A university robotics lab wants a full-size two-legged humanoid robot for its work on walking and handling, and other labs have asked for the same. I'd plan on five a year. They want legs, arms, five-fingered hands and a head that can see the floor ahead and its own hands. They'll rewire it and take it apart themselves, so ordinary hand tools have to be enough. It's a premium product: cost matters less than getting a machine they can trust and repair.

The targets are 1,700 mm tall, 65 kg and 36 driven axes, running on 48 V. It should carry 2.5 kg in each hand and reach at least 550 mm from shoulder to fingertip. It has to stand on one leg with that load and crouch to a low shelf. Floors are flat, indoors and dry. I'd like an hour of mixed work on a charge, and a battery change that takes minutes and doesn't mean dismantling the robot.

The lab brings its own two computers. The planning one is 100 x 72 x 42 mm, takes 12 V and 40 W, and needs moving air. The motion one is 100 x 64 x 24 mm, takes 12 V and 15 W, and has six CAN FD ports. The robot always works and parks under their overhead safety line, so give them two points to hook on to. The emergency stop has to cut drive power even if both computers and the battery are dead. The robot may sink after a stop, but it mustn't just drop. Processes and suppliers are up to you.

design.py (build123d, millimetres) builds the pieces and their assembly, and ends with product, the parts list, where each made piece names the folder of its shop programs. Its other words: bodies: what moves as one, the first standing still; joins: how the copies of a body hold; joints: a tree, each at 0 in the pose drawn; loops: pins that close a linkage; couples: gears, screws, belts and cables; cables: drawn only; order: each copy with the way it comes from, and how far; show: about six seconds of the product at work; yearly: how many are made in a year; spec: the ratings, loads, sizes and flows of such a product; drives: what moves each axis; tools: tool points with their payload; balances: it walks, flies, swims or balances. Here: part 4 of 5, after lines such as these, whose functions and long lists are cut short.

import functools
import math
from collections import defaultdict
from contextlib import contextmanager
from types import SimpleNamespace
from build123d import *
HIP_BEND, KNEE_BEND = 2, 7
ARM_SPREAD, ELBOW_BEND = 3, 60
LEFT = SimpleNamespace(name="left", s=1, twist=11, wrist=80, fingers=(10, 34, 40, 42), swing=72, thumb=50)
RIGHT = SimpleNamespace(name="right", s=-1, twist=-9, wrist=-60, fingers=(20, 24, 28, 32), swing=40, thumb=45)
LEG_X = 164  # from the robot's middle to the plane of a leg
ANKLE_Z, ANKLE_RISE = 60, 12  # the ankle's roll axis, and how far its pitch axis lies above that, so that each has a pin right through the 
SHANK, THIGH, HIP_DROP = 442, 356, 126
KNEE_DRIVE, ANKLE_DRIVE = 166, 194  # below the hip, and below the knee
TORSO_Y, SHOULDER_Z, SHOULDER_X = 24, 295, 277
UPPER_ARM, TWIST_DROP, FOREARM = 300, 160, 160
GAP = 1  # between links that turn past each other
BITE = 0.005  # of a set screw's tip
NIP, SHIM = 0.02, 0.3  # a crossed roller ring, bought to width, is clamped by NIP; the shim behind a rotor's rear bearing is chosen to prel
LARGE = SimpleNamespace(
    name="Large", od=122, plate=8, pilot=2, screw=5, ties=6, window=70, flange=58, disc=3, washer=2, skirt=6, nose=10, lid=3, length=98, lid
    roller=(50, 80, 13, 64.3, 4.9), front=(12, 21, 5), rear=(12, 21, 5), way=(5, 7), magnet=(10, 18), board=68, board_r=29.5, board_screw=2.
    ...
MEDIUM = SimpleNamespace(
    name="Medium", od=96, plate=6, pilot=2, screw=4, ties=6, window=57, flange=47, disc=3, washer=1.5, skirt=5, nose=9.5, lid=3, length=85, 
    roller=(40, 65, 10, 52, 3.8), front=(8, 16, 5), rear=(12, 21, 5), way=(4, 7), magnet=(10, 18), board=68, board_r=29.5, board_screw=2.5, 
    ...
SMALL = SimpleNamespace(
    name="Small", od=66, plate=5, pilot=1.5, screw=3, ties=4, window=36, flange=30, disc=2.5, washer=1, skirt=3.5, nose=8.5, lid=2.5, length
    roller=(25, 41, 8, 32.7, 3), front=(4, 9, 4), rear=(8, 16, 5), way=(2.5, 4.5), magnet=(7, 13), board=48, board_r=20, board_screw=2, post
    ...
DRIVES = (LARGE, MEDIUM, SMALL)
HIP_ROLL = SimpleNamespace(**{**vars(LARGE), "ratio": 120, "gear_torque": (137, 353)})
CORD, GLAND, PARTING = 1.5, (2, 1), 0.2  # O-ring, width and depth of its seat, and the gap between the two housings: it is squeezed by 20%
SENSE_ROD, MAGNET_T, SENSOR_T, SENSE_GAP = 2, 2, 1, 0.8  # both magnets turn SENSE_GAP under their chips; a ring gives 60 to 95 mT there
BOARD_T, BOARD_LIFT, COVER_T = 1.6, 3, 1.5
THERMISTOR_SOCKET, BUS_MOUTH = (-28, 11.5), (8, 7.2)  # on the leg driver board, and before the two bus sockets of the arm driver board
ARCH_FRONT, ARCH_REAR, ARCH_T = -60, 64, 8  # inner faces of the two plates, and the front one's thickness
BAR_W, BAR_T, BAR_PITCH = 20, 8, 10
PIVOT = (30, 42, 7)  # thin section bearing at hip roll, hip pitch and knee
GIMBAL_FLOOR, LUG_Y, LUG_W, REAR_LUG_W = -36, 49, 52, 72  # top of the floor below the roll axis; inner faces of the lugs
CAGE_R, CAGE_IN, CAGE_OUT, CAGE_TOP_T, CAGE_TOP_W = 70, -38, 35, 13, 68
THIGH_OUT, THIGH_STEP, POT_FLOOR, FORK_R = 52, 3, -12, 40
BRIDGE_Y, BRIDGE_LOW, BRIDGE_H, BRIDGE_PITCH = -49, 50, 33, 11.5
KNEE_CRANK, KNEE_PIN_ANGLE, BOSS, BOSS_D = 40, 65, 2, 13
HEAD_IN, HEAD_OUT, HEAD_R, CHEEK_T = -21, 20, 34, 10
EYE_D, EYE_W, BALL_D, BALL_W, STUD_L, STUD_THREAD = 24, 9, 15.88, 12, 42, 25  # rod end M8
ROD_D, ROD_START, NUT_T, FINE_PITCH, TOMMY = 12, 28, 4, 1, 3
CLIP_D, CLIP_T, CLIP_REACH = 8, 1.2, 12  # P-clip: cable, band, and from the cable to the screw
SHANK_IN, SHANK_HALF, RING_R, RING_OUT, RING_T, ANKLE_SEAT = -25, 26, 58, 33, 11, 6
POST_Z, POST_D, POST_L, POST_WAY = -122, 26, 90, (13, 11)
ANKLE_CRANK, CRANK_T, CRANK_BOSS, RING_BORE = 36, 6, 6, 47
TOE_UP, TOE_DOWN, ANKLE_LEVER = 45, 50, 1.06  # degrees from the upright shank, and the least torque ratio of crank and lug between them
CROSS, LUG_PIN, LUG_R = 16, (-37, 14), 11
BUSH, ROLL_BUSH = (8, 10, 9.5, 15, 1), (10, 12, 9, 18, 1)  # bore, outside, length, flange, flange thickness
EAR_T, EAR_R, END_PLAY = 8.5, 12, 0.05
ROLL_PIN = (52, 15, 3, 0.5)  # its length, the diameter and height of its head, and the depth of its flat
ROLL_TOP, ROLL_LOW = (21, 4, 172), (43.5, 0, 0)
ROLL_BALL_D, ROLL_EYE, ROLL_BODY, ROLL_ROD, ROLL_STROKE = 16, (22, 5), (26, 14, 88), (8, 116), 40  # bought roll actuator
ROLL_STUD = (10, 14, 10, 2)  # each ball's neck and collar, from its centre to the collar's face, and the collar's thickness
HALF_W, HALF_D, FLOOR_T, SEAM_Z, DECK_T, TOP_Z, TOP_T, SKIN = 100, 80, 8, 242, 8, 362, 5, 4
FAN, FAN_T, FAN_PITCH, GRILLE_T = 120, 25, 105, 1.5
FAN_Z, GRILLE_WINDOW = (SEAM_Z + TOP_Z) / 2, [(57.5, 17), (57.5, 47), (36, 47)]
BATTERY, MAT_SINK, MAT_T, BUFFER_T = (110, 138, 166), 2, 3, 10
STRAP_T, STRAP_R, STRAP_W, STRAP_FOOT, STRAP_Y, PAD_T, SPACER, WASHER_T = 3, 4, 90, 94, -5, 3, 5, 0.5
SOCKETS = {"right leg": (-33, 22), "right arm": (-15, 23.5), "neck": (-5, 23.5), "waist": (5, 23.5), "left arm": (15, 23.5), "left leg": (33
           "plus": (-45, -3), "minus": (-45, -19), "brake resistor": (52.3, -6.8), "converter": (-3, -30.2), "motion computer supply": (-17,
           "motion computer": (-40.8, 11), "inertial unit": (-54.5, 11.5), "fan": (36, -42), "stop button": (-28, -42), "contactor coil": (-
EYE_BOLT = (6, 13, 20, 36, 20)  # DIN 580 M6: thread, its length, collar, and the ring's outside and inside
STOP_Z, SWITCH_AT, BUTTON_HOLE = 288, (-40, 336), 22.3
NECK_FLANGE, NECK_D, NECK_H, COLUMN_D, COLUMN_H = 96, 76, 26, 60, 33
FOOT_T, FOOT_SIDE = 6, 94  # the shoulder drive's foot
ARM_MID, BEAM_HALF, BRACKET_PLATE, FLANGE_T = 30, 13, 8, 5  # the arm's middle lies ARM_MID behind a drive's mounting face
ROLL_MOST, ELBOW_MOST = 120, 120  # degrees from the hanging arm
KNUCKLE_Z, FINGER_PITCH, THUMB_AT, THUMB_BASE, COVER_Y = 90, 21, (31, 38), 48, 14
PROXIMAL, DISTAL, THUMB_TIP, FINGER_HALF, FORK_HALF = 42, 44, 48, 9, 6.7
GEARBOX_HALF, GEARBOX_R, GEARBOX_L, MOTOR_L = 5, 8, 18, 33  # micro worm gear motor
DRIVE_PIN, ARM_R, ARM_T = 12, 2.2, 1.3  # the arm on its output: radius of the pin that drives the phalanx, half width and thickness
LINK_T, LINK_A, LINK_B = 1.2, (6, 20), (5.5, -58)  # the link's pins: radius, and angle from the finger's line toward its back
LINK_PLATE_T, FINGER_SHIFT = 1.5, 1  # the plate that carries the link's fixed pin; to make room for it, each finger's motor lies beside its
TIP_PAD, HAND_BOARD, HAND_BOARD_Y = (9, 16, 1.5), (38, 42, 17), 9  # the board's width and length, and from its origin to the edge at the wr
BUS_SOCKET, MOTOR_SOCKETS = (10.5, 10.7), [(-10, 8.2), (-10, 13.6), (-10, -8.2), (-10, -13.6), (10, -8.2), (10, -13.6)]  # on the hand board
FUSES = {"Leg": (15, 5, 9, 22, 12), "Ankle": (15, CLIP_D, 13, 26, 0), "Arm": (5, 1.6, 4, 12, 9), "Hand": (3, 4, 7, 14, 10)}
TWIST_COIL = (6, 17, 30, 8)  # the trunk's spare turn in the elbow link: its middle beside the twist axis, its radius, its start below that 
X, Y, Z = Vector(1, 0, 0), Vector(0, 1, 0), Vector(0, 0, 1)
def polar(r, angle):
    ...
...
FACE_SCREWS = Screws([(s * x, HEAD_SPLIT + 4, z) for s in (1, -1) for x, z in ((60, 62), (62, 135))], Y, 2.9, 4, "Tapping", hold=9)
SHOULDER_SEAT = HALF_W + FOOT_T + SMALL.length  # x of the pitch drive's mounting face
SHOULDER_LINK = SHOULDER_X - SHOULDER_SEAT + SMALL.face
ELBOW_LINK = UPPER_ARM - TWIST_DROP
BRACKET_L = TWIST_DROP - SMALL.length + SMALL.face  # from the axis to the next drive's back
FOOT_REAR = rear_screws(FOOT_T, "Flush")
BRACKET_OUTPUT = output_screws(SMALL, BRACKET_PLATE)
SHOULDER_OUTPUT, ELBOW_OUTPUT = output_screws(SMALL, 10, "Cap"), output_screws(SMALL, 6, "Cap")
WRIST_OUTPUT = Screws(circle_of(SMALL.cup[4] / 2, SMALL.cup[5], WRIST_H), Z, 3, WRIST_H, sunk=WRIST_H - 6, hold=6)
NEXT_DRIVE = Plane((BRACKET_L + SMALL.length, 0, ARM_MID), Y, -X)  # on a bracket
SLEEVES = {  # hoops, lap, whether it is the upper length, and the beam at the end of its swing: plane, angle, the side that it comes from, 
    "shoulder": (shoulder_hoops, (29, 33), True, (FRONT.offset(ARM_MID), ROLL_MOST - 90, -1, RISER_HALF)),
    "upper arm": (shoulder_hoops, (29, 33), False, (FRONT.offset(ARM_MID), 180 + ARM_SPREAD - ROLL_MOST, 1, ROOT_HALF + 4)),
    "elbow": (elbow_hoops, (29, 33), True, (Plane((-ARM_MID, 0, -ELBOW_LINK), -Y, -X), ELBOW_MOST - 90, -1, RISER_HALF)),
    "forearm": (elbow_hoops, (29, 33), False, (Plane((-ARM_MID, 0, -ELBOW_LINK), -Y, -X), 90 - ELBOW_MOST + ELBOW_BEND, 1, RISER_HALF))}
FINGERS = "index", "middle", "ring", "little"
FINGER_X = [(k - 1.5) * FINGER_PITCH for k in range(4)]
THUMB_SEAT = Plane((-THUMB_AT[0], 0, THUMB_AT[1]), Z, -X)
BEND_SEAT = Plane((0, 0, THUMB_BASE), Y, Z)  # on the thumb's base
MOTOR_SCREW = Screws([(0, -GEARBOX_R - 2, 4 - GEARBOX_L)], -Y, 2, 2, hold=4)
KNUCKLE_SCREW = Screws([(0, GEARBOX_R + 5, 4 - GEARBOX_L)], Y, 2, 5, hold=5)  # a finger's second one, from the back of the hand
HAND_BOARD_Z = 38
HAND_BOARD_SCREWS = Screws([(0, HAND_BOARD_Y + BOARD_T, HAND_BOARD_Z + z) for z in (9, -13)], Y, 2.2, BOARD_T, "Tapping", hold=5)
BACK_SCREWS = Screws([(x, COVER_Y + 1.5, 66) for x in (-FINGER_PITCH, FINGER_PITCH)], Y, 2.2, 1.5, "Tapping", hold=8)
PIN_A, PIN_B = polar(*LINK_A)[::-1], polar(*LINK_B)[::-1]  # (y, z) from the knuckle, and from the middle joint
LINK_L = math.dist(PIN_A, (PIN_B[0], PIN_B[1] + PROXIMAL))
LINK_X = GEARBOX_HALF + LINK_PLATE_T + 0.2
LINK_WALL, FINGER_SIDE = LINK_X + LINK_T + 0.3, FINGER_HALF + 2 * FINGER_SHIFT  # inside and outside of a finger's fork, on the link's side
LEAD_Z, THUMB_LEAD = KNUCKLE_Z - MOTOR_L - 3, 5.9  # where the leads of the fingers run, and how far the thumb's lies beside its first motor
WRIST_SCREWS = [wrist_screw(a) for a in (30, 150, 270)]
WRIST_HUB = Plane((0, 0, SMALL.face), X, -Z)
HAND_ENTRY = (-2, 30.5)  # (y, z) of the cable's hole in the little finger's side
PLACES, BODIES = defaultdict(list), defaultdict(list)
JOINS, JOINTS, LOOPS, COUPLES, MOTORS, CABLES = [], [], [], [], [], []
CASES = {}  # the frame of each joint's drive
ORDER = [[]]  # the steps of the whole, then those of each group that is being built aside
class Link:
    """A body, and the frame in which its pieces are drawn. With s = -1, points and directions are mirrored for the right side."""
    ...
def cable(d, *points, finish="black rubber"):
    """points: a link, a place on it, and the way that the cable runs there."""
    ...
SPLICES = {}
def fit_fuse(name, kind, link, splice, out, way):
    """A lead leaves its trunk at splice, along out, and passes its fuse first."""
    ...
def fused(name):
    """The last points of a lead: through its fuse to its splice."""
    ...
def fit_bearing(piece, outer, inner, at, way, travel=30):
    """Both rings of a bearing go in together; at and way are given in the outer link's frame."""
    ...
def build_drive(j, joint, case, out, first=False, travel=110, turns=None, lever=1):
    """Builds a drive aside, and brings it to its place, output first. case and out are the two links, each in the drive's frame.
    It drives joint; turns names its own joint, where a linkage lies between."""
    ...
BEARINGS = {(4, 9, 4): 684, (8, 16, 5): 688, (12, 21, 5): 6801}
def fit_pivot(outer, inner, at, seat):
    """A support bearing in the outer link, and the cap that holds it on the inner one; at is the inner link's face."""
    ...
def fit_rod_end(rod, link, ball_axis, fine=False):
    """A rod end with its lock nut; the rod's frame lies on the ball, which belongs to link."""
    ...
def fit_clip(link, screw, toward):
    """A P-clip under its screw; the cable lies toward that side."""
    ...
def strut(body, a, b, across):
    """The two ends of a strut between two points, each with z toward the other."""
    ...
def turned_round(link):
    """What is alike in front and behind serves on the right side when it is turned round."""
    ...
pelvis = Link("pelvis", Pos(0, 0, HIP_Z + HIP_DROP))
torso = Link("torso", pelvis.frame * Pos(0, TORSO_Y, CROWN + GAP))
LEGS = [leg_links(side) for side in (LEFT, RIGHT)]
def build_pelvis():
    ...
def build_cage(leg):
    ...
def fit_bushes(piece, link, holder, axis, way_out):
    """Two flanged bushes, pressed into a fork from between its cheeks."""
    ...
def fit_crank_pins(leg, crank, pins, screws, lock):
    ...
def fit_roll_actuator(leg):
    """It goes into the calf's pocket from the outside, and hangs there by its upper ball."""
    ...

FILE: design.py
def build_foot(leg):
    """Foot, bracket and cross, pinned on the roll axis."""
    foot, cross = leg.foot, Link(leg.cross.body, leg.cross.frame)
    plate = foot.put("Foot")
    foot.put("Sole", -Z, Pos(0, 0, -ANKLE_Z), 20, (plate, "glue"))
    bracket = foot.put(f"{leg.name.title()} foot bracket", Z, travel=40)
    foot.screw(BASE_SCREWS)
    fit_bushes("Roll bush", foot, bracket, Y, Z)
    cross.put("Ankle cross", Z, travel=60)
    cross.put("Roll pin", -Y, cross.seat((0, -FORK_OUT - END_PLAY, -ANKLE_RISE), -Y, X), 60)
    cross.lock(4, ROLL_LOCK[0] - ROLL_LOCK[1] * BITE, ROLL_LOCK[1], 20)
    return cross


def build_lower_leg(leg):
    n, own, shank = leg.name, leg.name.title(), leg.shank
    frame = shank.put(f"{own} shank")
    fit_roll_actuator(leg)
    crank = shank.part(shank.seat(ANKLE_PLANE.origin, X, Y), f"{n} ankle crank")
    crank.joint(f"{n} ankle crank", shank, axis=Z * leg.s)
    case = shank.part(shank.on(ANKLE_PLANE))
    build_drive(MEDIUM, f"{n} ankle pitch", case, crank, turns=f"{n} ankle crank", lever=ANKLE_LEVER)
    case.screw(MEDIUM.mount)
    case.put("Plug hood", Z, travel=30)
    case.screw(PLUG_HOOD_SCREWS)
    top, low = strut(f"{n} ankle rod", crank.point((ANKLE_CRANK, 0, CRANK_BALL_X - ANKLE_SEAT)), leg.cross.point((0, *LUG_PIN)), X)
    top.joint(f"{n} ankle rod", crank, axis=Z, kind="ball")
    low.loop(leg.cross, (0, 0, 0), type="ball")
    with crank.aside(f"{n} ankle crank", -Z, 60):
        crank.put("Ankle crank" if leg.s > 0 else "Right ankle crank")
        with crank.aside(f"{n} upper rod end", Y * -leg.s, 40):
            fit_rod_end(top, crank, X)
        fit_crank_pins(leg, crank, ANKLE_CRANK_PIN, ANKLE_OUTPUT, SMALL.wave[3])
    crank.screw(ANKLE_OUTPUT)
    with top.aside(f"{n} ankle rod", Z, 240):
        low.put("Ankle rod")
        with low.aside(f"{n} lower rod end", -Z, 30):
            fit_rod_end(low, leg.cross, X)
    shank.put("Ankle ring", -X, shank.seat((SHANK_IN, 0, -ANKLE_DRIVE), -X, Y), 40)
    shank.screw(RING_SCREWS)
    shank.put("Shank cover", -X, SIDE.offset(leg.s * (SHANK_IN - 1) - 1).location, 40)
    shank.screw(COVER_SCREWS)
    fit_bushes("Bush", shank.part(Pos(0, 0, -SHANK)), frame, X, -Z)
    with leg.foot.aside(f"{n} foot", -Z, 80):
        cross = build_foot(leg)
    leg.cross.pin(PITCH_PIN)
    cross.lock(4, PITCH_LOCK[0] - PITCH_LOCK[1] * BITE, PITCH_LOCK[1], 20)
    cross.screw(LUG_SCREW)
    leg.foot.screw(ROLL_LOW_SCREW)
    return frame

def build_leg(leg):
    n, own, thigh, shank, way = leg.name, leg.name.title(), leg.thigh, leg.shank, turned_round(leg.thigh)
    build_cage(leg)
    beam = thigh.put(f"{own} thigh", X, travel=100)
    thigh.part(thigh.on(PITCH_SEAT)).screw(PITCH_OUTPUT)
    crank = thigh.part(thigh.seat(KNEE_SEAT.origin, X, (0, *polar(1, KNEE_BEND - KNEE_PIN_ANGLE))), f"{n} knee crank")
    crank.joint(f"{n} knee crank", thigh, axis=Z * leg.s)
    case = thigh.part(thigh.on(KNEE_SEAT))
    build_drive(LARGE, f"{n} knee", case, crank, turns=f"{n} knee crank")
    case.screw(LARGE.mount)
    crank.put("Knee crank", -Z, turned_round(thigh), 60)
    crank.screw(KNEE_OUTPUT, KNEE_CRANK_PINS.length)
    with shank.aside(f"{n} lower leg", [-X * 2, -Z * 120]):
        frame = build_lower_leg(leg)
    fit_pivot(thigh, shank, shank.on(KNEE_FACES[0]), beam)
    for which, pin, k, out in zip(("front", "rear"), KNEE_PINS, (-1, 1), (-Y, Vector(0, *polar(1, KNEE_BEND - KNEE_PIN_ANGLE)))):
        top, low = strut(f"{n} {which} knee rod", crank.point((k * KNEE_CRANK, 0, ROD_X - KNEE_SEAT.origin.X)), shank.point((ROD_X, *pin)), X)
        top.joint(top.body, crank)  # both ends are balls that work as hinges
        low.loop(shank, (0, 0, 0))
        with thigh.aside(top.body, [out * 27, -X * 60]):
            top.put("Knee rod")
            for name, end, link in (("upper", top, crank), ("lower", low, shank)):
                with end.aside(f"{top.body} {name} end", -Z, 30):
                    fit_rod_end(end, link, X, fine=end is low)
    fit_crank_pins(leg, crank, KNEE_CRANK_PINS, KNEE_OUTPUT, LARGE.wave[3])
    shank.pin(KNEE_ROD_PINS, frame)
    shank.put(f"{own} knee plate", -X, travel=60)
    shank.screw(KNEE_PLATE_SCREWS)
    cheek = thigh.put(f"{own} knee cheek", -X, travel=80)
    thigh.put("Knee bridge", -Y, Pos(thigh.mirrored((sum(BRIDGE_X) / 2, BRIDGE_Y, BRIDGE_LOW + BRIDGE_H / 2 - THIGH))), 40)
    for screws, pins, holder in zip(BRIDGE_SCREWS, BRIDGE_PINS, (cheek, beam)):
        thigh.pin(pins, holder)
        thigh.screw(screws)
    thigh.screw(KNEE_POST_SCREWS, THIGH_OUT - THIGH_POCKET)
    fit_pivot(thigh, shank, shank.on(KNEE_FACES[1]), cheek)
    thigh.pin(HOOD_PINS[0], beam)
    thigh.pin(HOOD_PINS[1], thigh.put("Hood", -X, way, 80))
    fork = thigh.put("Fork plate", -X, way, 60)
    thigh.screw(HOOD_SCREWS)
    rings = fit_bearing("Pivot bearing", thigh, leg.cage, thigh.seat((THIGH_IN - 1, 0, 0), -X), -X)
    JOINS.extend([[rings[0], fork, "press"], [rings[1], f"Pivot cover-{len(PLACES['Pivot cover'])}", "press"]])
    fit_clip(thigh, THIGH_CLIP, Y)
    shank.put("Cable post", X, shank.seat((HEAD_OUT, 0, POST_Z), X, Z), 40)
    shank.screw(POST_SCREW)
    for joint, link, splice, out, way in (("hip roll", Link(pelvis.body, pelvis.frame, leg.s), (63, 92, -12), (0.5, 0.85, 0.2), Y), ("hip yaw", leg.gimbal, (-64, -40, -34), (-0.1, 0.45, 1), -X),
                                          ("hip pitch", leg.cage, (-48, 104, 8), (-0.25, -1, 0), Y), ("knee", thigh, (94, 98, -198), (0.3, -0.65, 0.7), Y)):
        fit_fuse(f"{n} {joint}", "Leg", link, splice, out, way)
    fit_fuse(f"{n} ankle", "Ankle", thigh, (68, 25, -272), (0.4, 0.5, 0.85), X)  # below the knee's splice the trunk feeds only the ankle


# ---------------------------------------------------------------- torso and head
def fit_unit(name, way):
    torso.put(name, way)
    torso.screw(UNITS[name][2])


def build_torso():
    with torso.aside("lower torso", Z, 60):
        torso.put("Torso floor")
        torso.put("Torso panel", -Y)
        for side, turn in (("left", 0), ("right", 180)):
            post = torso.part(Pos(0, 0, MIDDLE_Z) * Rot(0, turn, 0) * Pos(0, 0, -MIDDLE_Z))
            with post.aside(f"{side} door post", Y):
                post.put("Door post")
                for clip in POST_CLIPS:
                    fit_clip(post, clip, -Y)
        torso.screw(FLOOR_SCREWS)
    torso.part(WAIST_BELOW.location).screw(WAIST_OUTPUT)
    torso.put("Battery mat", Z, Pos(0, 0, FLOOR_T - MAT_SINK), 260)
    torso.put("Battery buffer", Y, torso.seat((0, SKIN - HALF_D, BUFFER_Z), Y, X), 180, ("Torso panel-1", "glue"))
    with torso.aside("battery strap", Z, 260):
        strap = torso.put("Battery strap")
        torso.put("Battery pad", -Z, Pos(0, STRAP_Y, STRAP_TOP - STRAP_T - PAD_T), 200, (strap, "glue"))
        torso.step([torso.place("Spacer", Pos(p)) for p in POWER_SCREWS.below(POWER_SCREWS.grip)], Z, 20)
        torso.put("Power board", Z, Pos(POWER_AT), 30)
        torso.step([torso.place("Washer M3", Pos(p)) for p in POWER_SCREWS.below(WASHER_T)], Z, 20)
        torso.screw(POWER_SCREWS)
    for name, (x, *_) in FOOTED.items():
        torso.put(name, Z, Pos(x, STRAP_Y, UNIT_Z), 260)
    torso.screw(STRAP_SCREWS)
    for turn, way, screws in zip((0, 180), (X, -X), both(SIDE_SCREWS, Plane.YZ)):
        torso.put("Side plate", way, Rot(0, 0, turn))
        torso.screw(screws)
    with torso.aside("deck", Z, 120):
        torso.put("Deck")
        fit_unit("Planning computer", Z)
        fit_unit("Motion computer", -Z)
        fit_unit("Brake resistor", -Z)
        fit_unit("Stop resistor", -Z)
    torso.screw(DECK_SCREWS)
    for turn in (0, 180):
        for post in ("Left corner post", "Right corner post"):
            torso.put(post, Z, Rot(0, 0, turn))
    for turn, way, screws in zip((0, 180), (X, -X), both(UPPER_SCREWS, Plane.YZ)):
        torso.put("Shoulder plate", way, Rot(0, 0, turn))
        torso.screw(screws)
    for a in ARMS:
        fit_fuse(f"{a.arm.name} shoulder pitch", "Arm", a.side, (62, 44, SHOULDER_Z - 8), (0.3, -1, 0.2), Z)
    chest, back = (torso.part(Plane((0, k * (HALF_D - SKIN), FAN_Z), -k * X, k * Y).location) for k in (-1, 1))
    with chest.aside("chest", Z, 60):
        chest.put("Chest plate")
        chest.step([chest.place(part, Pos(0, 0, -FAN_T)) for part in ("Fan frame", "Fan rotor")], -Z, 40)
        chest.put("Fan grille", Z, Pos(0, 0, SKIN), 20)
        torso.screw(FAN_SCREWS)
        torso.step([torso.place("Nut M4", torso.seat(p, Y)) for p in FAN_SCREWS.below(FAN_SCREWS.grip)], Y, 20)
    with back.aside("back", Z, 60):
        back.put("Back plate")
        for button, contacts, (x, z) in (("Stop button", "Stop contacts", (0, STOP_Z)), ("Main switch", "Switch contacts", SWITCH_AT)):
            back.put(button, Z, Pos(-x, z - FAN_Z, SKIN), 50)
            back.put(contacts, -Z, Pos(-x, z - FAN_Z, SKIN), 50)
    for screws in both(CHEST_SCREWS, Plane.XZ):
        torso.screw(screws)
    top = torso.put("Top plate", Z)
    torso.screw(TOP_SCREWS_TORSO)
    torso.step([torso.place("Eye bolt", Pos(p)) for p in EYES], Z, 20)
    torso.put("Neck grommet", Z, Pos(0, CAMERA_CABLE_Y, TOP_Z + TOP_T), 20, (top, "press"))
    torso.put("Battery", Y, Pos(0, 0, BATTERY_Z), 180)
    door = torso.part(Plane((0, HALF_D - SKIN, MIDDLE_Z), -X, Y).location)
    with door.aside("door", Z, 40):
        plate = door.put("Door")
        door.put("Battery buffer", -Z, Pos(0, BUFFER_Z - MIDDLE_Z, -BUFFER_T), 20, (plate, "glue"))
    torso.screw(DOOR_SCREWS)


head = Link("head", torso.frame * Pos(0, 0, TOP_Z + TOP_T + NECK_H + GAP + COLUMN_H))


def build_head():
    head.joint("neck", torso, axis=Z, span=[-60, 60])
    case = torso.part(NECK_SEAT.location)
    out = case.part(Location(), head.body)
    with torso.aside("neck", Z, 80):
        torso.put("Neck base", at=Pos(0, 0, TOP_Z + TOP_T))
        build_drive(SMALL, "neck", case, out)
        case.screw(SMALL.mount)
    torso.screw(NECK_SCREWS)
    head.put("Neck column", Z)
    out.screw(NECK_OUTPUT)
    head.put("Head shell", Z)
    with head.aside("camera", -Y):
        head.put("Camera bracket")
        head.put("Camera", CAMERA_SEAT.z_dir)
        head.screw(CAMERA_SCREWS)
    head.screw(HEAD_SCREWS)
    with head.aside("face", -Y):
        visor = head.put("Visor")
        for cheek, way in (("Left cheek", X), ("Right cheek", -X)):
            head.put(cheek, way, travel=30, join=(visor, "glue"))
    head.screw(FACE_SCREWS)


# ---------------------------------------------------------------- arms and hands
def fit_finger_motor(joint, case, out, rated=0.3):
    parts = [case.place("Finger motor"), out.place("Finger motor output")]
    case.step(parts)
    MOTORS.append({"joint": joint, "by": parts, "rated": rated, "peak": 2 * rated, "speed": 90, "brake": True})
    return parts


def fit_pin(link, d, holder, side):
    return link.put(f"Knurled pin {d}x{FINGER_HALF + side}", X, link.seat((-FINGER_HALF, 0, 0), X), 30, (holder, "press"))


def fit_knuckle(link, phalanx, output, side=FINGER_HALF):
    """The axle through a motor's output, and the pin through its arm."""
    JOINS.append([fit_pin(link, 3, phalanx, side), output, "press"])
    link.put("Knurled pin 2x6", -X, link.seat((-FINGER_HALF, 0, DRIVE_PIN), X), 12, (phalanx, "press"))


def fit_tip(link, piece, length, way=None):
    with link.aside(f"{link.body} tip", way, 40):
        tip = link.put(piece)
        link.put("Finger pad", -Y, link.seat((0, -6.2, 0.68 * length), -Y, X), 10, (tip, "glue"))
    return tip


def build_finger(name, hand, x, bend):
    case = hand.part(Pos(hand.s * x - FINGER_SHIFT, 0, KNUCKLE_Z))
    middle = polar(PROXIMAL, bend + 90)
    pin_b = meet(PIN_A, LINK_L, middle, LINK_B[0], 1)
    curl = math.degrees(math.atan2(pin_b[1] - middle[1], pin_b[0] - middle[0]) - math.atan2(PIN_B[1], PIN_B[0]))
    proximal = case.part(Rot(bend, 0, 0), f"{name} proximal")
    distal = case.part(Pos(FINGER_SHIFT, *middle) * Rot(curl, 0, 0), f"{name} distal")
    link = case.part(case.seat((LINK_X, *PIN_A), X, (0, pin_b[0] - PIN_A[0], pin_b[1] - PIN_A[1])), f"{name} link")
    proximal.joint(name, hand, span=[-bend, 85 - bend])
    distal.joint(f"{name} middle", proximal)
    link.joint(link.body, hand, axis=Z)
    link.loop(distal, (LINK_L, 0, 0), Z)
    with case.aside(name, Z, 40):
        motor, output = fit_finger_motor(name, case, proximal)
        with case.aside(f"{name} link plate", X, 12):
            plate = case.put("Link plate", at=SIDE.offset(GEARBOX_HALF).location, join=(motor, "glue"))
            case.put("Knurled pin 2x3", X, case.seat((GEARBOX_HALF, *PIN_A), X), 12, (plate, "press"))
        link.put("Finger link", Z, travel=10)
        with case.aside(f"{name} distal", -X, 30):
            tip = fit_tip(distal, "Distal", DISTAL)
            distal.put("Knurled pin 2x6", X, distal.seat((LINK_WALL - FINGER_SHIFT - 6.2, *PIN_B), X), 12, (tip, "press"))
        phalanx = proximal.put("Proximal", Y, travel=30)
        fit_knuckle(proximal, phalanx, output, FINGER_SIDE)
        fit_pin(proximal.part(Pos(0, 0, PROXIMAL)), 2, phalanx, FINGER_SIDE)
    case.screw(MOTOR_SCREW)
    case.screw(KNUCKLE_SCREW)


def build_thumb(arm, hand):
    n = arm.name
    case = hand.part(hand.seat(THUMB_SEAT.origin, -X, Z * arm.s))
    swung = case.part(Rot(arm.swing, 0, 0), f"{n} thumb base")
    base = arm.thumb_base = swung.part(turned_round(hand))
    second = base.part(BEND_SEAT.location)
    tip = second.part(Rot(arm.thumb, 0, 0), f"{n} thumb tip")
    swung.joint(f"{n} thumb swing", hand, span=[-arm.swing, 90 - arm.swing])
    tip.joint(f"{n} thumb bend", base, span=[-arm.thumb, 85 - arm.thumb])
    with case.aside(f"{n} thumb", Z, 45):
        _, output = fit_finger_motor(f"{n} thumb swing", case, base)
        fit_knuckle(base, base.put("Thumb base", Z, travel=30), output)
    case.screw(MOTOR_SCREW)
    with second.aside(f"{n} thumb end", Z, 40):
        _, output = fit_finger_motor(f"{n} thumb bend", second, tip)
        fit_knuckle(tip, fit_tip(tip, "Thumb tip", THUMB_TIP, Z), output)
    second.screw(MOTOR_SCREW)


def build_hand(arm, hand):
    hand.put("Wrist spigot", Z, travel=30)
    hand.screw(WRIST_OUTPUT)
    with hand.aside(f"{arm.name} hand", Z, 40):
        hand.put(f"{arm.name.title()} palm")
        build_thumb(arm, hand)
        for finger, x, bend in zip(FINGERS, FINGER_X, arm.fingers):
            build_finger(f"{arm.name} {finger} finger", hand, x, bend)
        hand.put("Hand board", Y, Plane((0, HAND_BOARD_Y, HAND_BOARD_Z), X, Y).location, 30)
        hand.screw(HAND_BOARD_SCREWS)
        hand.put("Hand cover", Y, travel=20)
        hand.screw(BACK_SCREWS)
    for screw in WRIST_SCREWS:
        hand.screw(screw)


def close_drive(case):
    case.put("Bearing ring", -Z, travel=20)
    case.screw(SMALL.mount)


def build_arm_joint(name, next_name, link, bracket, next_out):
    """A drive on a link, and on its hub the bracket that holds the next drive by its back."""
    build_drive(SMALL, name, link, bracket)
    link.screw(SMALL.mount)
    case = bracket.part(NEXT_DRIVE.location)
    with bracket.aside(f"{name} bracket", [-Z * 4.5, X * 60]):
        housing = build_drive(SMALL, next_name, case, next_out, first=True)
        close_drive(case)
        bracket.put("Arm bracket", -X, travel=30)
        case.screw(REAR)
    bracket.screw(BRACKET_OUTPUT)
    return housing


def arm_links(arm):
    n, s = arm.name, arm.s
    shoulder = Link(f"{n} shoulder", torso.frame * Pos(s * SHOULDER_X, 0, SHOULDER_Z), s)
    upper = Link(f"{n} upper arm", shoulder.frame * Rot(0, -s * ARM_SPREAD, 0), s)
    twist = Link(f"{n} elbow link", upper.frame * Pos(0, 0, -TWIST_DROP) * Rot(0, 0, -s * arm.twist), s)
    forearm = Link(f"{n} forearm", twist.frame * Pos(0, 0, -ELBOW_LINK) * Rot(-ELBOW_BEND, 0, 0), s)
    hand = Link(f"{n} hand", forearm.frame * Rot(0, 0, -s * arm.wrist) * Plane((0, 0, -FOREARM), s * Y, -Z).location, s)
    shoulder.joint(f"{n} shoulder pitch", torso, axis=-X, span=[-60, 170])
    upper.joint(f"{n} shoulder roll", shoulder, axis=-Y, span=[-10 - ARM_SPREAD, ROLL_MOST - ARM_SPREAD])
    twist.joint(f"{n} arm twist", upper, axis=-Z, span=[-90 - arm.twist, 90 - arm.twist])
    forearm.joint(f"{n} elbow", twist, axis=-X, span=[-ELBOW_BEND, ELBOW_MOST - ELBOW_BEND])
    hand.joint(f"{n} wrist", forearm, axis=Z, span=[-90 - arm.wrist, 90 - arm.wrist])
    return SimpleNamespace(arm=arm, side=Link(torso.body, torso.frame, s), shoulder=shoulder, upper=upper, twist=twist, forearm=forearm, hand=hand)


ARMS = [arm_links(arm) for arm in (LEFT, RIGHT)]


def hub_of(link, length):
    """The frame of the drive on whose hub a shoulder or an elbow link sits."""
    return link.part(Plane((SMALL.face - length, 0, ARM_MID), Y, -X).location)


def build_arm(a):
    n = a.arm.name
    a.shoulder_link = a.shoulder.part(a.shoulder.seat((0, -ARM_MID, 0), Y, X))
    a.upper_bracket = a.upper.part(a.upper.seat((0, -ARM_MID, 0), Y, -Z))
    a.elbow_link = a.twist.part(a.twist.seat((-ARM_MID, 0, -ELBOW_LINK), X, -Z))
    a.lower_bracket = a.forearm.part(a.forearm.seat((-ARM_MID, 0, 0), X, -Z))
    case, pitch_hub, twist_hub = a.side.part(a.side.seat((SHOULDER_SEAT, 0, SHOULDER_Z), -X, Y)), hub_of(a.shoulder_link, SHOULDER_LINK), hub_of(a.elbow_link, ELBOW_LINK)
    with a.side.aside(f"{n} shoulder", X, 40):
        build_drive(SMALL, f"{n} shoulder pitch", case, pitch_hub, first=True)
        close_drive(case)
        foot = case.put("Shoulder foot", Z, travel=20)
        case.screw(FOOT_REAR)
    a.side.screw(FOOT_SCREWS)
    a.side.put("Shoulder grommet", X, a.side.seat((HALF_W + FOOT_T, ARM_CABLE_Y, SHOULDER_Z), X, Y), 20, (foot, "press"))
    links = [a.shoulder_link.put("Shoulder link", X, travel=40)]
    pitch_hub.screw(SHOULDER_OUTPUT)
    housings = [build_arm_joint(f"{n} shoulder roll", f"{n} arm twist", a.shoulder_link, a.upper_bracket, twist_hub)]
    links.append(a.elbow_link.put("Elbow link", X, travel=40))
    twist_hub.screw(ELBOW_OUTPUT)
    housings.append(build_arm_joint(f"{n} elbow", f"{n} wrist", a.elbow_link, a.lower_bracket, a.hand.part(WRIST_HUB.location)))
    for joint, link in (("shoulder roll", a.shoulder_link), ("elbow", a.elbow_link)):
        fit_fuse(f"{n} {joint}", "Arm", link, (-58, 0, 66), (1, 0.8, 0.1), Z)
    fit_fuse(f"{n} arm twist", "Arm", a.upper_bracket, (52, 0, 71), (0.3, 0, -1), Y)
    fit_fuse(f"{n} wrist", "Arm", a.forearm, (39, 0, -48), (-1, -0.3, -0.45), -Y)
    fit_fuse(f"{n} hand", "Hand", a.forearm, (39, 0, -48), (-1, 0.8, -0.4), Y)
    cloth = [Link(link.body, drawn_on.frame).place(f"{n.title()} {length} sleeve")
             for length, link, drawn_on in zip(SLEEVES, (a.shoulder, a.upper, a.twist, a.forearm), (a.shoulder, a.shoulder, a.twist, a.twist))]
    ORDER[-1].append({"put": cloth, "in_place": "threaded"})  # the sleeve is pulled on over the wrist
    for (above, below), link, housing in zip((cloth[:2], cloth[2:]), links, housings):
        JOINS.extend([[above, link, "press"], [below, housing, "press"]])
    build_hand(a.arm, a.hand)


build_pelvis()
for leg in LEGS:
    build_leg(leg)
build_torso()
build_head()
for arm in ARMS:
    build_arm(arm)


# ================================================================ cables
# Supply rails
#   48 V   battery, 16 Ah, 120 A peak, own fuse and management -> contactor (100 A) -> power board -> fused branches:
#          each leg 40 A (XT90, 2 x 4 mm2; all six drives at rated power take 36 A), each arm 15 A (XT30, 2 x 1 mm2; 13 A), waist 10 A (0.75 mm2), neck 5 A (0.5 mm2)
#          each lead that leaves a trunk has a fuse at its splice: a leg drive's 15 A (1 mm2), an arm drive's 5 A (0.5 mm2), the hand's 3 A (0.5 mm2)
#          a chopper on the power board, fed by the bus itself, switches in the brake resistor (2.2 ohm, 1.5 kW in pulses, 7.5 A fuse) above 57.5 V
#   12 V   battery's second outlet (10 A fuse) -> main switch -> converter, 20 A -> power board (Micro-Fit) -> fused branches: planning computer 5 A, motion computer 3 A, fan, inertial unit and coil 2 A
#   12 V   in each hand, from two step-down converters on its hand board: 5 A for the fingers, 3.5 A for the thumb; each motor is limited to 1.25 A;  5 V for the camera from the planning computer's USB port
# Drivers and inputs
#   hip roll, hip yaw, hip pitch, knee, ankle pitch, waist: a leg driver board under each cover (48 V, 25 A peak); shoulder, twist, elbow, wrist, neck: an arm driver board (48 V, 8 A peak)
#   each board reads its rotor's ring magnet, its hub's sense magnet and the winding's thermistor
#   one trunk (48 V, return, CAN pair) runs down each limb, with a spliced tap to each board: a board's plug carries only its own drive, and takes no pull
#   ankle roll: the actuator's own driver, on the ankle board's outlet;  fingers and thumb: six H-bridges, shunts and encoder inputs on the hand board, at the end of the arm's trunk
#   inertial unit: its own cable (12 V, return, CAN pair) from the power board;  fan: power board
#   six CAN FD lines, with 120 ohm at both ends: power board to each ankle board, hand board and the inertial unit, and neck board to waist board; those driver boards have their jumper closed
#   no joint has a brake, and the fingers' worms lock themselves: the robot works, and is parked, on a tether at its two eye bolts
#   stop button: its break contacts and the brake resistor's thermal switch lie in the contactor's coil circuit. Without its coil, after a stop or a battery trip, the contactor lays the bus
#          on the stop resistor (0.15 ohm): every winding is then shorted through its bridge's diodes, with no supply or controller, and the joints sink slowly instead of falling
#          the computers stay up and read the stop; a latch on the power board keeps the contactor open until they enable it anew; the main switch stops both
def socket(name, height=13):
    """Where a cable leaves the power board."""
    x, y = SOCKETS[name]
    return torso, (x, STRAP_Y + y, POWER_AT[2] + height), Z


def tap(joint, *points):
    """A flat lead from the board of a small drive, out by the window of its cover, to its splice."""
    cable(FUSES["Arm"][1], (CASES[joint], (*BUS_MOUTH, SMALL.board_z + BOARD_T + 1), -X), *points)


def waist_loop(s, x, z, reach):
    """Out of the door's notch on that side, round a loop that is long enough for the waist's turn, and in under the rear arch."""
    body, hips = Link(torso.body, torso.frame, s), Link(pelvis.body, pelvis.frame, s)
    return [(body, (x, HALF_D, z), (0, 1, -0.35)), (body, (x - 9, HALF_D + reach - 8, z - 52), (-0.2, 0.35, -1)), (hips, (x - 19, TORSO_Y + HALF_D + reach - 6, 6), (-0.05, -0.45, -1))]


def wire_leg(leg):
    body, hips, gimbal, cage, thigh, shank = Link(torso.body, torso.frame, leg.s), Link(pelvis.body, pelvis.frame, leg.s), leg.gimbal, leg.cage, leg.thigh, leg.shank
    plug, big, mouth = MEDIUM.board_z + 4, LARGE.board_z + 4, MEDIUM.board / 2 + 2
    roll_y, yaw_z, pitch_x, knee_x, ankle_x = ROLL_SEAT.origin.Y + big, GIMBAL_FLOOR + plug, CAGE_OUT - big, KNEE_SEAT.origin.X + big, ANKLE_SEAT + plug
    lift = CLIP_D / 2 + CLIP_T  # of a cable in its clip
    post_clips = [screw.points[0] - Vector(lift - CLIP_GRIP, CLIP_REACH, 0) for screw in POST_CLIPS]
    bar_clip, thigh_clip = Vector(BARS[1][0] - CLIP_REACH, BAR_CLIP.points[0].Y, BARS[1][1] - BAR_T / 2 - lift), Vector(THIGH_OUT + lift, CLIP_REACH, THIGH_CLIP.points[0].Z)
    (x, y), post = SOCKETS["left leg"], HEAD_OUT + POST_L - POST_WAY[1]
    n, lead = leg.name, FUSES["Leg"][1]
    roll, yaw, pitch, knee = (SPLICES[f"{n} {joint}"].on(way) for joint, way in (("hip roll", (0.05, -1, 0.25)), ("hip yaw", (0.3, 0.4, -1)), ("hip pitch", (0.8, 0.1, -1)), ("knee", (0.15, -0.55, -1))))
    cable(CLIP_D, (body, (x, STRAP_Y + y, POWER_AT[2] + 8), Y), (body, (x, 36, POWER_AT[2] + 8), Y), (body, (56, 61, POWER_AT[2] + 6), (1, 0.25, -0.35)), (body, post_clips[0] + Z * 5, -Z), (body, post_clips[1] - Z * 5, -Z),
          *waist_loop(leg.s, 76.5, 43, 74), roll, (hips, bar_clip + Y * 5, -Y), (hips, bar_clip - Y * 5, -Y), (hips, (54, -12, -10), (0, -1, -0.1)), (hips, (76, -44, -13), (1, -0.3, -0.2)), yaw,
          (gimbal, (-76, -8, -58), (-0.6, 1, -0.15)), (cage, (-98, 54, 66), (0, 1, -0.15)), (cage, (-72, 100, 46), (0.6, 0.3, -0.8)), pitch,
          (cage, (8, 106, -12), (1, 0.1, -0.2)), (cage, (38, 110, -44), -Z), (thigh, (2, 110, -80), (-1, 0, -0.2)), (thigh, (-30, 108, -114), -Z), (thigh, (4, 104, -148), (1, -0.1, -0.15)),
          (thigh, (54, 104, -162), (1, 0, -0.45)), knee,
          *SPLICES[f"{n} ankle"].sleeve, (thigh, thigh_clip + Z * 5, -Z), (thigh, thigh_clip - Z * 5, -Z),
          (shank, (84, 14, -44), (0.5, -0.15, -1)), (shank, (post, 0, POST_Z + 14), -Z), (shank, (post, 0, POST_Z - 14), -Z))
    cable(3, SPLICES[f"{n} ankle"].end, (thigh, (70, 26, -298), (0.4, 0.3, -1)), (thigh, (84, 36, -314), (1, 0.7, 0)), (thigh, (96, 44, -299), Z), (thigh, (86, 33, -285), (-1, -1.1, 0)),
          (thigh, (72, 16, -296), (-0.8, -0.6, -1)), (thigh, thigh_clip + Z * 10, (-0.4, 0, -1)))  # the CAN pair's spare length lies in a loop beside the trunk
    cable(lead, (hips, (LEG_X - mouth, roll_y, 4.5), -X), (hips, (108, roll_y, 4.5), -X), *fused(f"{n} hip roll"))
    cable(lead, (gimbal, (-mouth, -4.5, yaw_z), -X), (gimbal, (-46, -4.5, yaw_z), -X), *fused(f"{n} hip yaw"))
    cable(lead, (cage, (pitch_x, mouth, 4.5), Y), (cage, (pitch_x, 50, 4.5), Y), *fused(f"{n} hip pitch"))
    cable(lead, (thigh, (knee_x, mouth, 4.5 - KNEE_DRIVE), Y), (thigh, (knee_x, 46, 4.5 - KNEE_DRIVE), Y), *fused(f"{n} knee"))
    cable(lead, (shank, (post, 0, POST_Z - 14), -Z), (shank, (ankle_x + 2, -3.5, mouth - ANKLE_DRIVE), (-1, 0, -1)))
    cable(lead, (shank, (ankle_x + 2, 5, mouth - ANKLE_DRIVE), (1, 0.1, 0.3)), (shank, (102, 24, -154), Y), (shank, (74, 56, -174), (-1, 0.3, -0.8)), (shank, (48, 50, -236), (-0.2, -0.5, -1)),
          (shank, (ROLL_TOP[0] + 18, ROLL_TOP[1] + 4, ROLL_TOP_AT[2] - 30), (-0.4, -0.6, -1)))

def wire_arm(a):
    n, body, over, back = a.arm.name, a.side, SMALL.length + 2.6, SMALL.od / 2 + 3  # the trunk lies on a small drive's cover, or on its side
    pitch, roll, twist, elbow, wrist = (SPLICES[f"{n} {joint}"].on(way) for joint, way in (
        ("shoulder pitch", (1, -0.1, 0.6)), ("shoulder roll", (1, 0, 0.3)), ("arm twist", (1, 0, -0.15)), ("elbow", (1, 0, 0.6)), ("wrist", (-0.7, 0, -1))))
    # the loop behind the shoulder and the coil in the elbow link hold the length that pitch and twist take up
    loop = [(body, (x, y, SHOULDER_Z + z), way) for x, y, z, way in ((124, 53, 15, (0.1, 0.7, 0.7)), (128, 74, 44, (0.3, 0.6, 0.7)), (146, 88, 54, (1, 0.3, -0.2)), (160, 82, 34, (0.15, -0.6, -0.8)), (164, 56, 10, (0.25, -0.8, -0.5)))]
    middle, r, start, fall = TWIST_COIL
    coil = [(a.twist, Vector(middle, 0, -start - k * fall) + Vector(polar(r, 90 - 90 * k)), (*polar(math.pi * r / 2, -90 * k), -fall)) for k in range(5)]
    cable(5, socket(f"{n} arm"), (body, (30, 38, 224), (1, 1.2, 0.7)), (body, (46, 52, DECK_TOP), (0.3, 0.1, 1)), pitch,
          (body, (UPPER_IN - 4, ARM_CABLE_Y, SHOULDER_Z), X), (body, (HALF_W + FOOT_T + 2, ARM_CABLE_Y, SHOULDER_Z), X), *loop, (a.shoulder, (-90, back + 0.5, 0), X), roll,
          (a.shoulder_link, (-30, 0, over), X), (a.upper_bracket, (30, 0, over), X), twist)
    cable(5, twist, (a.upper, (0, back + 0.5, -92), -Z), (a.upper, (0, back, -TWIST_DROP + 30), -Z), (a.twist, (0, back, -3), (-0.1, -0.1, -1)), *coil, elbow,
          (a.elbow_link, (-30, 0, over), X), (a.lower_bracket, (28, 0, over + 0.3), X), wrist)
    tap(f"{n} shoulder pitch", (body, (104, 2, SHOULDER_Z + 4), -X), (body, (84, 6, SHOULDER_Z), (-1, 0.5, 0)), *fused(f"{n} shoulder pitch"))
    for joint, link in (("shoulder roll", a.shoulder_link), ("elbow", a.elbow_link)):
        tap(f"{n} {joint}", (link, (-16, 10, SMALL.length + 1), -X), (link, (-30, 15, SMALL.length + 1), (-1, 0.2, 0)), *fused(f"{n} {joint}"))
    for joint, link in (("arm twist", a.upper_bracket), ("wrist", a.lower_bracket)):
        tap(f"{n} {joint}", (link, (BRACKET_L - FLANGE_T, -2, ARM_MID - BUS_MOUTH[1] + 2), (-1, 0, 0.4)), *fused(f"{n} {joint}"))
    # the hand's lead goes on from the last splice, and round the wrist in a bow that is long enough for its turn
    hand, turn, (y, z) = Link(a.hand.body, a.hand.frame), a.arm.wrist, HAND_ENTRY
    bow = [(a.hand, (*polar(r, turn * (f - 1)), along), (Vector(polar(math.copysign(1, turn), turn * (f - 1) + 90)) + Vector(polar(out, turn * (f - 1))) + Z * on))
           for f, r, along, out, on in ((0.15, 40, 8, 0.5, 1.4), (0.55, 54, 24, 0.4, 0.4))]
    cable(4, *[(link, p, -way) for link, p, way in fused(f"{n} hand")[::-1]], (a.forearm, (0, back + 0.5, -82), -Z), (a.forearm, (0, back, -FOREARM + 12), -Z),
          *bow, (a.hand, (38, y, z), -X), (a.hand, (20, y, z), -X), (hand, (BUS_SOCKET[0] + 2 * a.arm.s, y + 2, z), (-a.arm.s, 0.4, 0)))


def wire_hand(a):
    """Each motor's lead, with its encoder's wires, to its socket under the hand board."""
    hand, base, (thumb_x, thumb_z), s = Link(a.hand.body, a.hand.frame), a.arm.thumb_base, THUMB_AT, a.arm.s
    plugs = [[(hand, (x, -1, HAND_BOARD_Z - y), Y), (hand, (x, HAND_BOARD_Y - 4, HAND_BOARD_Z - y), Y)] for x, y in MOTOR_SOCKETS]
    cable(1.2, (a.hand, (MOTOR_L - thumb_x, 0, thumb_z), X), (hand, (5 * s, -3, thumb_z - 7), (-1, 0, 0)), *plugs[0])
    under = [(a.hand, (-9, -6.4, thumb_z), -Z), *[(hand, (-2, -6.4, thumb_z - 7), -X)] * (s < 0)]
    cable(1.2, (base, (THUMB_LEAD - 0.5, -3 * s, THUMB_BASE - MOTOR_L), -Z), (base, (THUMB_LEAD, -3 * s, 7), -Z), (a.hand, (9 - thumb_x, -3, thumb_z + THUMB_LEAD), X),
          (a.hand, (-16, -3, thumb_z + THUMB_LEAD), X), *under, *plugs[1])
    for x, plug in zip(FINGER_X, (plugs[2], plugs[3], plugs[5], plugs[4])):
        across = [(hand, (0.62 * x, 0, LEAD_Z), (-x, 0, 0))] * (abs(x) > FINGER_PITCH)
        cable(1.2, (hand, (x - FINGER_SHIFT, 2, KNUCKLE_Z - MOTOR_L), -Z), *across, *plug[not across:])


def wire_torso():
    t, lug = torso, 11  # a ring lug lies so high on its terminal
    plug = Vector(0, BATTERY[1] / 2 - 10, BATTERY_Z + BATTERY[2] + 8)
    contactor, converter = (Vector(x, STRAP_Y, UNIT_Z + height) for x, _, height in FOOTED.values())
    switch, (motion_x, *_), (resistor_x, resistor_y, resistor_z) = Vector(SWITCH_AT[0], HALF_D - 47, SWITCH_AT[1]), UNITS["Motion computer"][0], UNITS["Brake resistor"][0]
    ports = motion_x + UNITS["Motion computer"][1][0] / 2  # the motion computer's face toward the board
    cable(6, (t, plug - X * 4, Z), (t, (-30, 62, 212), -X), (t, (-80, 40, 192), (-0.3, -0.5, -1)), (t, (-87, 26, 130), (0, -0.25, -1)), (t, contactor + Vector(-7, 15, 0), -Z), finish="red rubber")  # battery to contactor
    cable(6, (t, contactor + Vector(7, 15, 0), Z), (t, (-72, 34, 160), (0, 0.1, 1)), (t, (-56, 18, 204), (0.6, -1, 0.1)), (t, socket("plus", lug)[1], (0.2, -1, -0.1)), finish="red rubber")  # contactor to power board
    cable(6, (t, plug - X * 12, Z), (t, (-28, 44, 214), (-0.4, -1, 0.3)), (t, (-34, 4, 216), (-0.1, -1, -0.3)), (t, socket("minus", lug)[1], (-0.5, -1, -0.2)))  # power board back to the battery
    (stop_x, stop_y, stop_z), (stop_w, *_), _ = UNITS["Stop resistor"]
    cable(4, (t, contactor + X * -6, Z), (t, (-87, 10, 112), (0, 0.3, 1)), (t, (-87, 18, 160), Z), (t, (stop_x - 6, stop_y - 12, stop_z), Z), finish="red rubber")  # contactor's break contact to stop resistor
    cable(4, (t, (stop_x + stop_w / 2, stop_y - 6, stop_z + 6), X), (t, (-52, 6, 228), (0.1, -1, -0.1)), (t, socket("minus", lug)[1], (0.2, -0.5, -1)))  # and on to the return
    cable(4, (t, plug + X * 8, Z), (t, (-34, 58, SEAM_Z), Z), (t, (-52, 48, 300), Z), (t, switch + Vector(-6, 14, -18), Z))  # battery to main switch
    cable(4, (t, switch + Vector(6, 14, -18), -Z), (t, (-4, 46, 258), (1, 0, -0.5)), (t, (24, 50, SEAM_Z - 4), (1, 0, -0.8)), (t, (66, 36, 212), (1, -0.6, -0.6)), (t, (78, 22, 186), -Z), (t, converter + Y * 20, -Z))  # main switch to converter
    cable(4, (t, converter - Y * 20, Z), (t, (74, -38, 190), Z), (t, (40, -40, 216), -X), (t, socket("converter")[1], -Z))  # converter to power board
    cable(3, socket("contactor coil", 9), (t, (-54, -57, 208), (-1, -0.5, 0)), (t, (-74, -58, 170), -Z), (t, (-80, -46, 110), (0, 0.4, -1)), (t, contactor - Y * 14, -Z))  # contactor coil
    cable(4, socket("motion computer supply"), (t, (-40, -38, 222), -X), (t, (ports, -38, 222), -X))
    cable(5, socket("motion computer", 10), (t, (ports + 6, 2, 222), -X), (t, (ports, 2, 222), -X))  # six CAN lines, the one that enables the contactor, and the one that reads the stop loop
    cable(5, socket("brake resistor"), (t, (resistor_x - UNITS["Brake resistor"][1][0] / 2, resistor_y, resistor_z + 6), X))  # with the leads of its thermal switch
    cable(4, socket("planning computer"), (t, (12, -16, 224), Y), (t, (10, 36, 226), Y), (t, (10, 54, 244), Z), (t, (14, 50, 260), (0.1, -0.5, 1)), (t, (20, 24, 274), -Y))
    cable(4, (t, (ports, -14, 232), X), (t, (-30, 16, 232), (0.3, 1, 0)), (t, (-18, 54, 248), Z), (t, (-20, 24, 270), -Y))  # Ethernet between the computers
    cable(3, socket("stop button", 9), (t, (-22, -26, 228), Y), (t, (-10, 36, 230), Y), (t, (-2, 58, 246), Z), (t, (0, 56, STOP_Z - 18), Z))
    for k, colour in ((-1, "red"), (1, "black")):  # fan
        x, y, z = socket("fan", 9)[1]
        cable(1.5, (t, (x + 1.25 * k, y, z), Z), (t, (x + 8 + 1.25 * k, -49, SEAM_Z), Z), (t, (x + 8 + 1.25 * k, -51, 260), (0, -0.4, 1)), finish=f"{colour} rubber")
    neck = (t, (-20, 24, 302), (0.6, -1, 0.1))
    cable(4, socket("neck"), (t, (-14, 40, 222), (-0.6, 1, 0.6)), (t, (-26, 54, 246), Z), (t, (-28, 50, 274), (0, -0.3, 1)), neck)
    tap("neck", (t, (-2, -2, 304), (-1, 0.6, -0.8)), (*neck[:2], -Vector(neck[2])))
    back = CAMERA_SEAT.z_dir
    cable(4, (t, (34, 24, 262), Y), (t, (30, 50, 300), Z), (t, (0, CAMERA_CABLE_Y, TOP_Z - 6), Z), (t, (0, CAMERA_CABLE_Y, TOP_Z + 12), Z), (t, (0, 68, TOP_Z + 36), Z), (head, (0, 38, -8), (0, -0.4, 1)), (head, (0, 38, 12), Z),
          (head, (0, 16, 112), (0, -0.3, 1)), (head, CAMERA_SEAT.origin - back * 24, back), (head, CAMERA_SEAT.origin, back))  # camera
    for s, d, name, start, end in ((1, 4, "waist", 13, [(58, 20, -8, (0.2, -1, 0.3)), (MEDIUM.board / 2 + 2, 4, WAIST.origin.Z - MEDIUM.board_z - 4, (-1, 0, 0.2))]),
                                   (-1, 3, "inertial unit", 9, [(54, 10, -6, (0.1, -1, 0.1)), (46, -44, 6, (-0.6, -1, 0.1)), (IMU[0] / 2, ARCH_FRONT + IMU[1] / 2, IMU_Z, -X)])):
        body, hips = Link(t.body, t.frame, s), Link(pelvis.body, pelvis.frame, s)
        cable(d, socket(name, start), (body, (50, 48, 212), (0.6, 1, -0.1)), (body, (62, 70, 170), -Z), (body, (64, 62, 56), -Z), *waist_loop(s, 69, 28, 60), (hips, (44, 80, -12), (0, -1, 0)),
              *[(hips, p[:3], p[3]) for p in end])


wire_torso()
for leg in LEGS:
    wire_leg(leg)
for arm in ARMS:
    wire_arm(arm)
    wire_hand(arm)

# ================================================================ pieces
AL7075, AL6061, AL5052, STAINLESS = "aluminium 7075-T6", "aluminium 6061-T6", "aluminium 5052-H32", "stainless steel 304"
BARE, DARK, BLACK, BLUED = "#cfd3cc anodised aluminium", "#39404d anodised aluminium", "#14161f anodised aluminium", "blackened steel"
PIECES = {}


def made(names, material, finish):
    for name in names:
        PIECES[name] = {"folder": name.lower().replace(" ", "_"), "material": material, "finish": finish}


def bought(name, what, material=None, finish=None, grams=None, **more):
    PIECES[name] = {"bought": what, **{k: v for k, v in dict(material=material, finish=finish, grams=grams).items() if v}, **more}


def bought_reducer(n, j):
    reducer = f"strain wave reducer CSF-{j.size}-{j.ratio}-2A, cup type, with dowel holes and a plain hub, {j.ratio} to 1, {j.gear_torque[0]} N m"
    set_screw = thread(j.wave[3], (j.wave[2] / 2, 0, set_screw_z(j)), (j.wave[1] / 2, 0, set_screw_z(j)))
    bought(f"{n} circular spline", reducer, "cast iron", "grey steel", j.grams["spline"])
    bought(f"{n} flexspline", reducer, "alloy steel", "bright steel", j.grams["cup"])
    bought(f"{n} wave generator", reducer, "bearing steel", "bright steel", j.grams["wave"], threads=[set_screw])


bought_reducer("Hip roll", HIP_ROLL)
for j in DRIVES:
    n, g = j.name, j.grams
    bought_reducer(n, j)
    made([f"{n} gear housing", f"{n} output hub"], AL7075, BLACK if j is SMALL else DARK)
    made([f"{n} motor housing", f"{n} bearing plate", f"{n} cover"], AL6061, BLACK if j is SMALL else DARK)
    made([f"{n} rotor shaft"], *((STAINLESS, "stainless steel") if j is SMALL else (AL7075, BARE)))  # no iron round the sense magnet
    made([f"{n} clamp disc", f"{n} cup washer"], STAINLESS, "stainless steel")
    rollers = "crossed roller bearing {} x {} x {}, split outer ring, sealed, width to 0.01".format(*j.roller)
    motor = f"frameless torque motor {j.motor[0]} x {j.motor[1]}, bore {j.motor[4]}, {j.torque[0]} N m, 48 V"
    bought(f"{n} crossed roller outer ring", rollers, "bearing steel", "ground steel", g["outer"])
    bought(f"{n} crossed roller inner ring", rollers, "bearing steel", "ground steel", g["inner"])
    bought(f"{n} stator", motor, "laminated silicon steel, copper", "copper", g["stator"])
    bought(f"{n} rotor", motor, "steel ring with neodymium magnets", "nickel", g["rotor"])
    bought(f"{n} O-ring", f"ORING {j.spline[0]}x{CORD}")
    bought(f"{n} sense rod", f"ground shaft {SENSE_ROD} h6, cut to {j.rod}", "stainless steel 304", "stainless steel", round(0.025 * j.rod, 1))
    bought(f"Shaft seal {j.seal[0]}", "radial shaft seal {} x {} x {}, type G, NBR".format(*j.seal), "rubber NBR", "black rubber", 1.5 if j is LARGE else 0.8)
    if j.key:
        bought(f"{n} key", "parallel key DIN 6885 A {0} x {0} x {1}".format(*j.key), "steel C45", "bright steel", 2.9 if j is LARGE else 1.4)
    bought(f"Shim {j.rear[1]}", f"bearing shim ring {j.rear[1] - 2} x {j.rear[1]} x {SHIM}, from a set in steps of 0.02", "spring steel", "bright steel", 0.1 if j is SMALL else 0.14)
    bought(f"Set screw M{j.wave[3]}", f"ISO4026 M{j.wave[3]}x{j.wave[3] + 1}")
    bought(f"Ring magnet {j.magnet[1]}", f"encoder ring magnet {j.magnet[1]} x {j.magnet[0]} x {MAGNET_T}, sintered N42, 10 poles on its face", "neodymium", "nickel", 1.4 if j is SMALL else 2.6)
for number in BEARINGS.values():
    bought(f"Bearing {number} outer ring", f"BEARING {number}")
    bought(f"Bearing {number} inner ring", f"BEARING {number}")
bought("Sense magnet", "encoder ring magnet 4 x 2 x 2, diametral", "neodymium", "nickel", 0.15)
made(["Pivot cover"], AL6061, DARK)
made(["Hip yaw gear housing", "Hip yaw output hub"], AL7075, DARK)
made(["Hip yaw clamp disc"], "alloy steel 42CrMo4", BLUED)
made(["Leg driver board", "Arm driver board"], "FR4", "green")

SIDES = lambda *names: [f"{side} {name}" for name in names for side in ("Left", "Right")]
made(["Front arch", "Rear arch", "Waist plate", "Cross bar", "Gimbal floor", "Front lug", "Rear lug", "Pivot cap", "Cage top", "Cage plate", "Cage ring", "Cage belly",
      "Fork plate", "Hood", "Knee bridge", "Knee crank", "Ankle crank", "Right ankle crank", "Ankle ring", "Ankle cross", "Foot", "Bearing ring",
      *SIDES("thigh", "knee cheek", "knee plate", "shank", "foot bracket")], AL7075, BARE)
made(["Arm bracket", "Elbow link"], AL7075, BLACK)
made(["Knee rod", "Ankle rod"], STAINLESS, "stainless steel")
made(["Torso floor", "Torso panel", "Door post", "Side plate", "Deck", "Shoulder plate", "Top plate", "Wrist spigot", *SIDES("corner post")], AL6061, BARE)
made(["Chest plate", "Back plate", "Door", "Battery strap", "Camera bracket"], AL5052, BARE)
made(["Cable post", "Neck base", "Neck column", "Shoulder foot"], AL6061, BLACK)
made(["Fan grille"], AL5052, BLACK)
made(["Shank cover"], AL5052, DARK)
made(["Shoulder link"], AL7075, "#8c1f45 anodised aluminium")
made(["Sole"], "rubber", "dark grey rubber")
made(["Battery mat"], "PP", "black plastic")
made(["Finger pad"], "rubber", "light grey rubber")
made(["Battery pad", "Battery buffer"], "foam", "black foam")
made(["Finger link", "Link plate"], STAINLESS, "stainless steel")
made(["Head shell"], "PA12", "#e6e8e4 paint")
made(["Proximal", "Distal", "Thumb base", "Thumb tip", *SIDES("palm", "cheek")], "PA12", "#c4c8cf paint")
made(["Hand cover", "Plug hood"], "PA12", "#2b3344 paint")
made(["Visor"], "resin", "#161a2b plastic")
made(["Power board", "Hand board"], "FR4", "green")
for name in SIDES(*(f"{length} sleeve" for length in SLEEVES)):
    bought(name, "knitted stretch arm sleeve, seamless tube 70 x 560 with elastic cuffs", "fabric", "#1c2233 fabric", 12)
bought("Pivot bearing outer ring", "thin section ball bearing {} x {} x {}, sealed".format(*PIVOT), "bearing steel", "ground steel", 15.5)
bought("Pivot bearing inner ring", "thin section ball bearing {} x {} x {}, sealed".format(*PIVOT), "bearing steel", "ground steel", 10.5)
for kind, size, pitch in (("Rod end", "M8", PITCH[8]), ("Fine rod end", "M8x1", FINE_PITCH)):
    what = f"male rod end {size}, maintenance free, ball 8 x 12"
    bought(f"{kind} body", what, "steel", "zinc steel", 21.7, threads=[thread(8, (0, 0, STUD_L), (0, 0, STUD_L - STUD_THREAD), True, pitch)])
    bought(f"{kind} ball", what, "bearing steel", "bright steel", 10.3)
    bought(f"Lock nut {size}", f"ISO4035 {size}")
bought("Cable clip", "nylon P-clip 8 mm, 10 wide, M4, black", "PA6", "black plastic", 0.8)
bought("Washer M3", "ISO7089 M3")
bought("Nut M4", "ISO4032 M4")
for name, size, grams in (("Bush", BUSH, 2.8), ("Roll bush", ROLL_BUSH, 3.4)):
    bought(name, "flanged plain bush {} x {} x {}, steel backed PTFE".format(*size), "steel, PTFE lined", "grey steel", grams)
bought("Roll pin", f"flanged hinge pin {ROLL_BUSH[0]} g6 x {ROLL_PIN[0]} with set screw flat, hardened and ground", "hardened steel", BLUED, 36)
bought("Eye bolt", "lifting eye bolt DIN 580 M6, 75 kg", "steel C15E", "zinc steel", 50, threads=[thread(EYE_BOLT[0], (0, 0, -EYE_BOLT[1]), (0, 0, 0), male=True)])
for name, (d, length) in DOWELS.items():
    bought(name, f"hardened dowel pin {d} m6 x {length}, steel, ISO 8734", "hardened steel", "ground steel", round(0.0062 * d * d * length, 1))
ACTUATOR = f"linear servo actuator, hollow rotor and ball screw, 500 N, 1200 N peak, 220 mm/s, stroke {ROLL_STROKE}, 48 V, with driver, encoder and tapped ball studs"
bought("Roll actuator body", ACTUATOR, "steel", BLACK, 230)
bought("Roll actuator rod", ACTUATOR, "steel", "bright steel", 49)
bought("Roll actuator ball", ACTUATOR, "steel", "bright steel", 17, threads=[thread(ROLL_LOW_SCREW.d, (ROLL_STUD[2], 0, 0), (ROLL_STUD[2] - ROLL_LOW_SCREW.depth, 0, 0))])
bought("Inertial unit", "inertial measurement unit, 9 axes, CAN with 120 ohm terminator, 12 V", "aluminium", BLACK, 9, threads=IMU_SCREWS.threads())
bought("Battery", "protected lithium-ion battery pack 13S4P 48 V 16 Ah, 120 A, with BMS, thermistor, fuses and keyed plug", "lithium-ion cells", "#2456a6 plastic", 4000)
for name, what, grams in (("Planning computer", "embedded computer module A2000 with heat sink, 12 V 40 W", 380), ("Motion computer", "embedded controller module C1236, 6 CAN FD ports, 12 V 15 W", 200),
                          ("Brake resistor", "aluminium-housed wirewound resistor 2.2 ohm 50 W, 1 kJ pulse, with thermal switch, break contact 150 C", 60),
                          ("Stop resistor", "aluminium-housed wirewound resistor 0.15 ohm 25 W, 500 J pulse", 30)):
    bought(name, what, "aluminium", BLACK, grams, threads=UNITS[name][2].threads())
bought("Contactor", "DC changeover contactor 48 V 100 A, break before make, coil 12 V, with early-make precharge", "aluminium", BLACK, 240)
bought("Converter", "DC-DC converter 48 V to 12 V, 20 A", "aluminium", BLACK, 280)
bought("Fan frame", "axial case fan 120 mm, 12 V 3 W", "PBT", "#141a3a plastic", 101.5)
bought("Fan rotor", "axial case fan 120 mm, 12 V 3 W", "PBT", "#1a2260 plastic", 70)
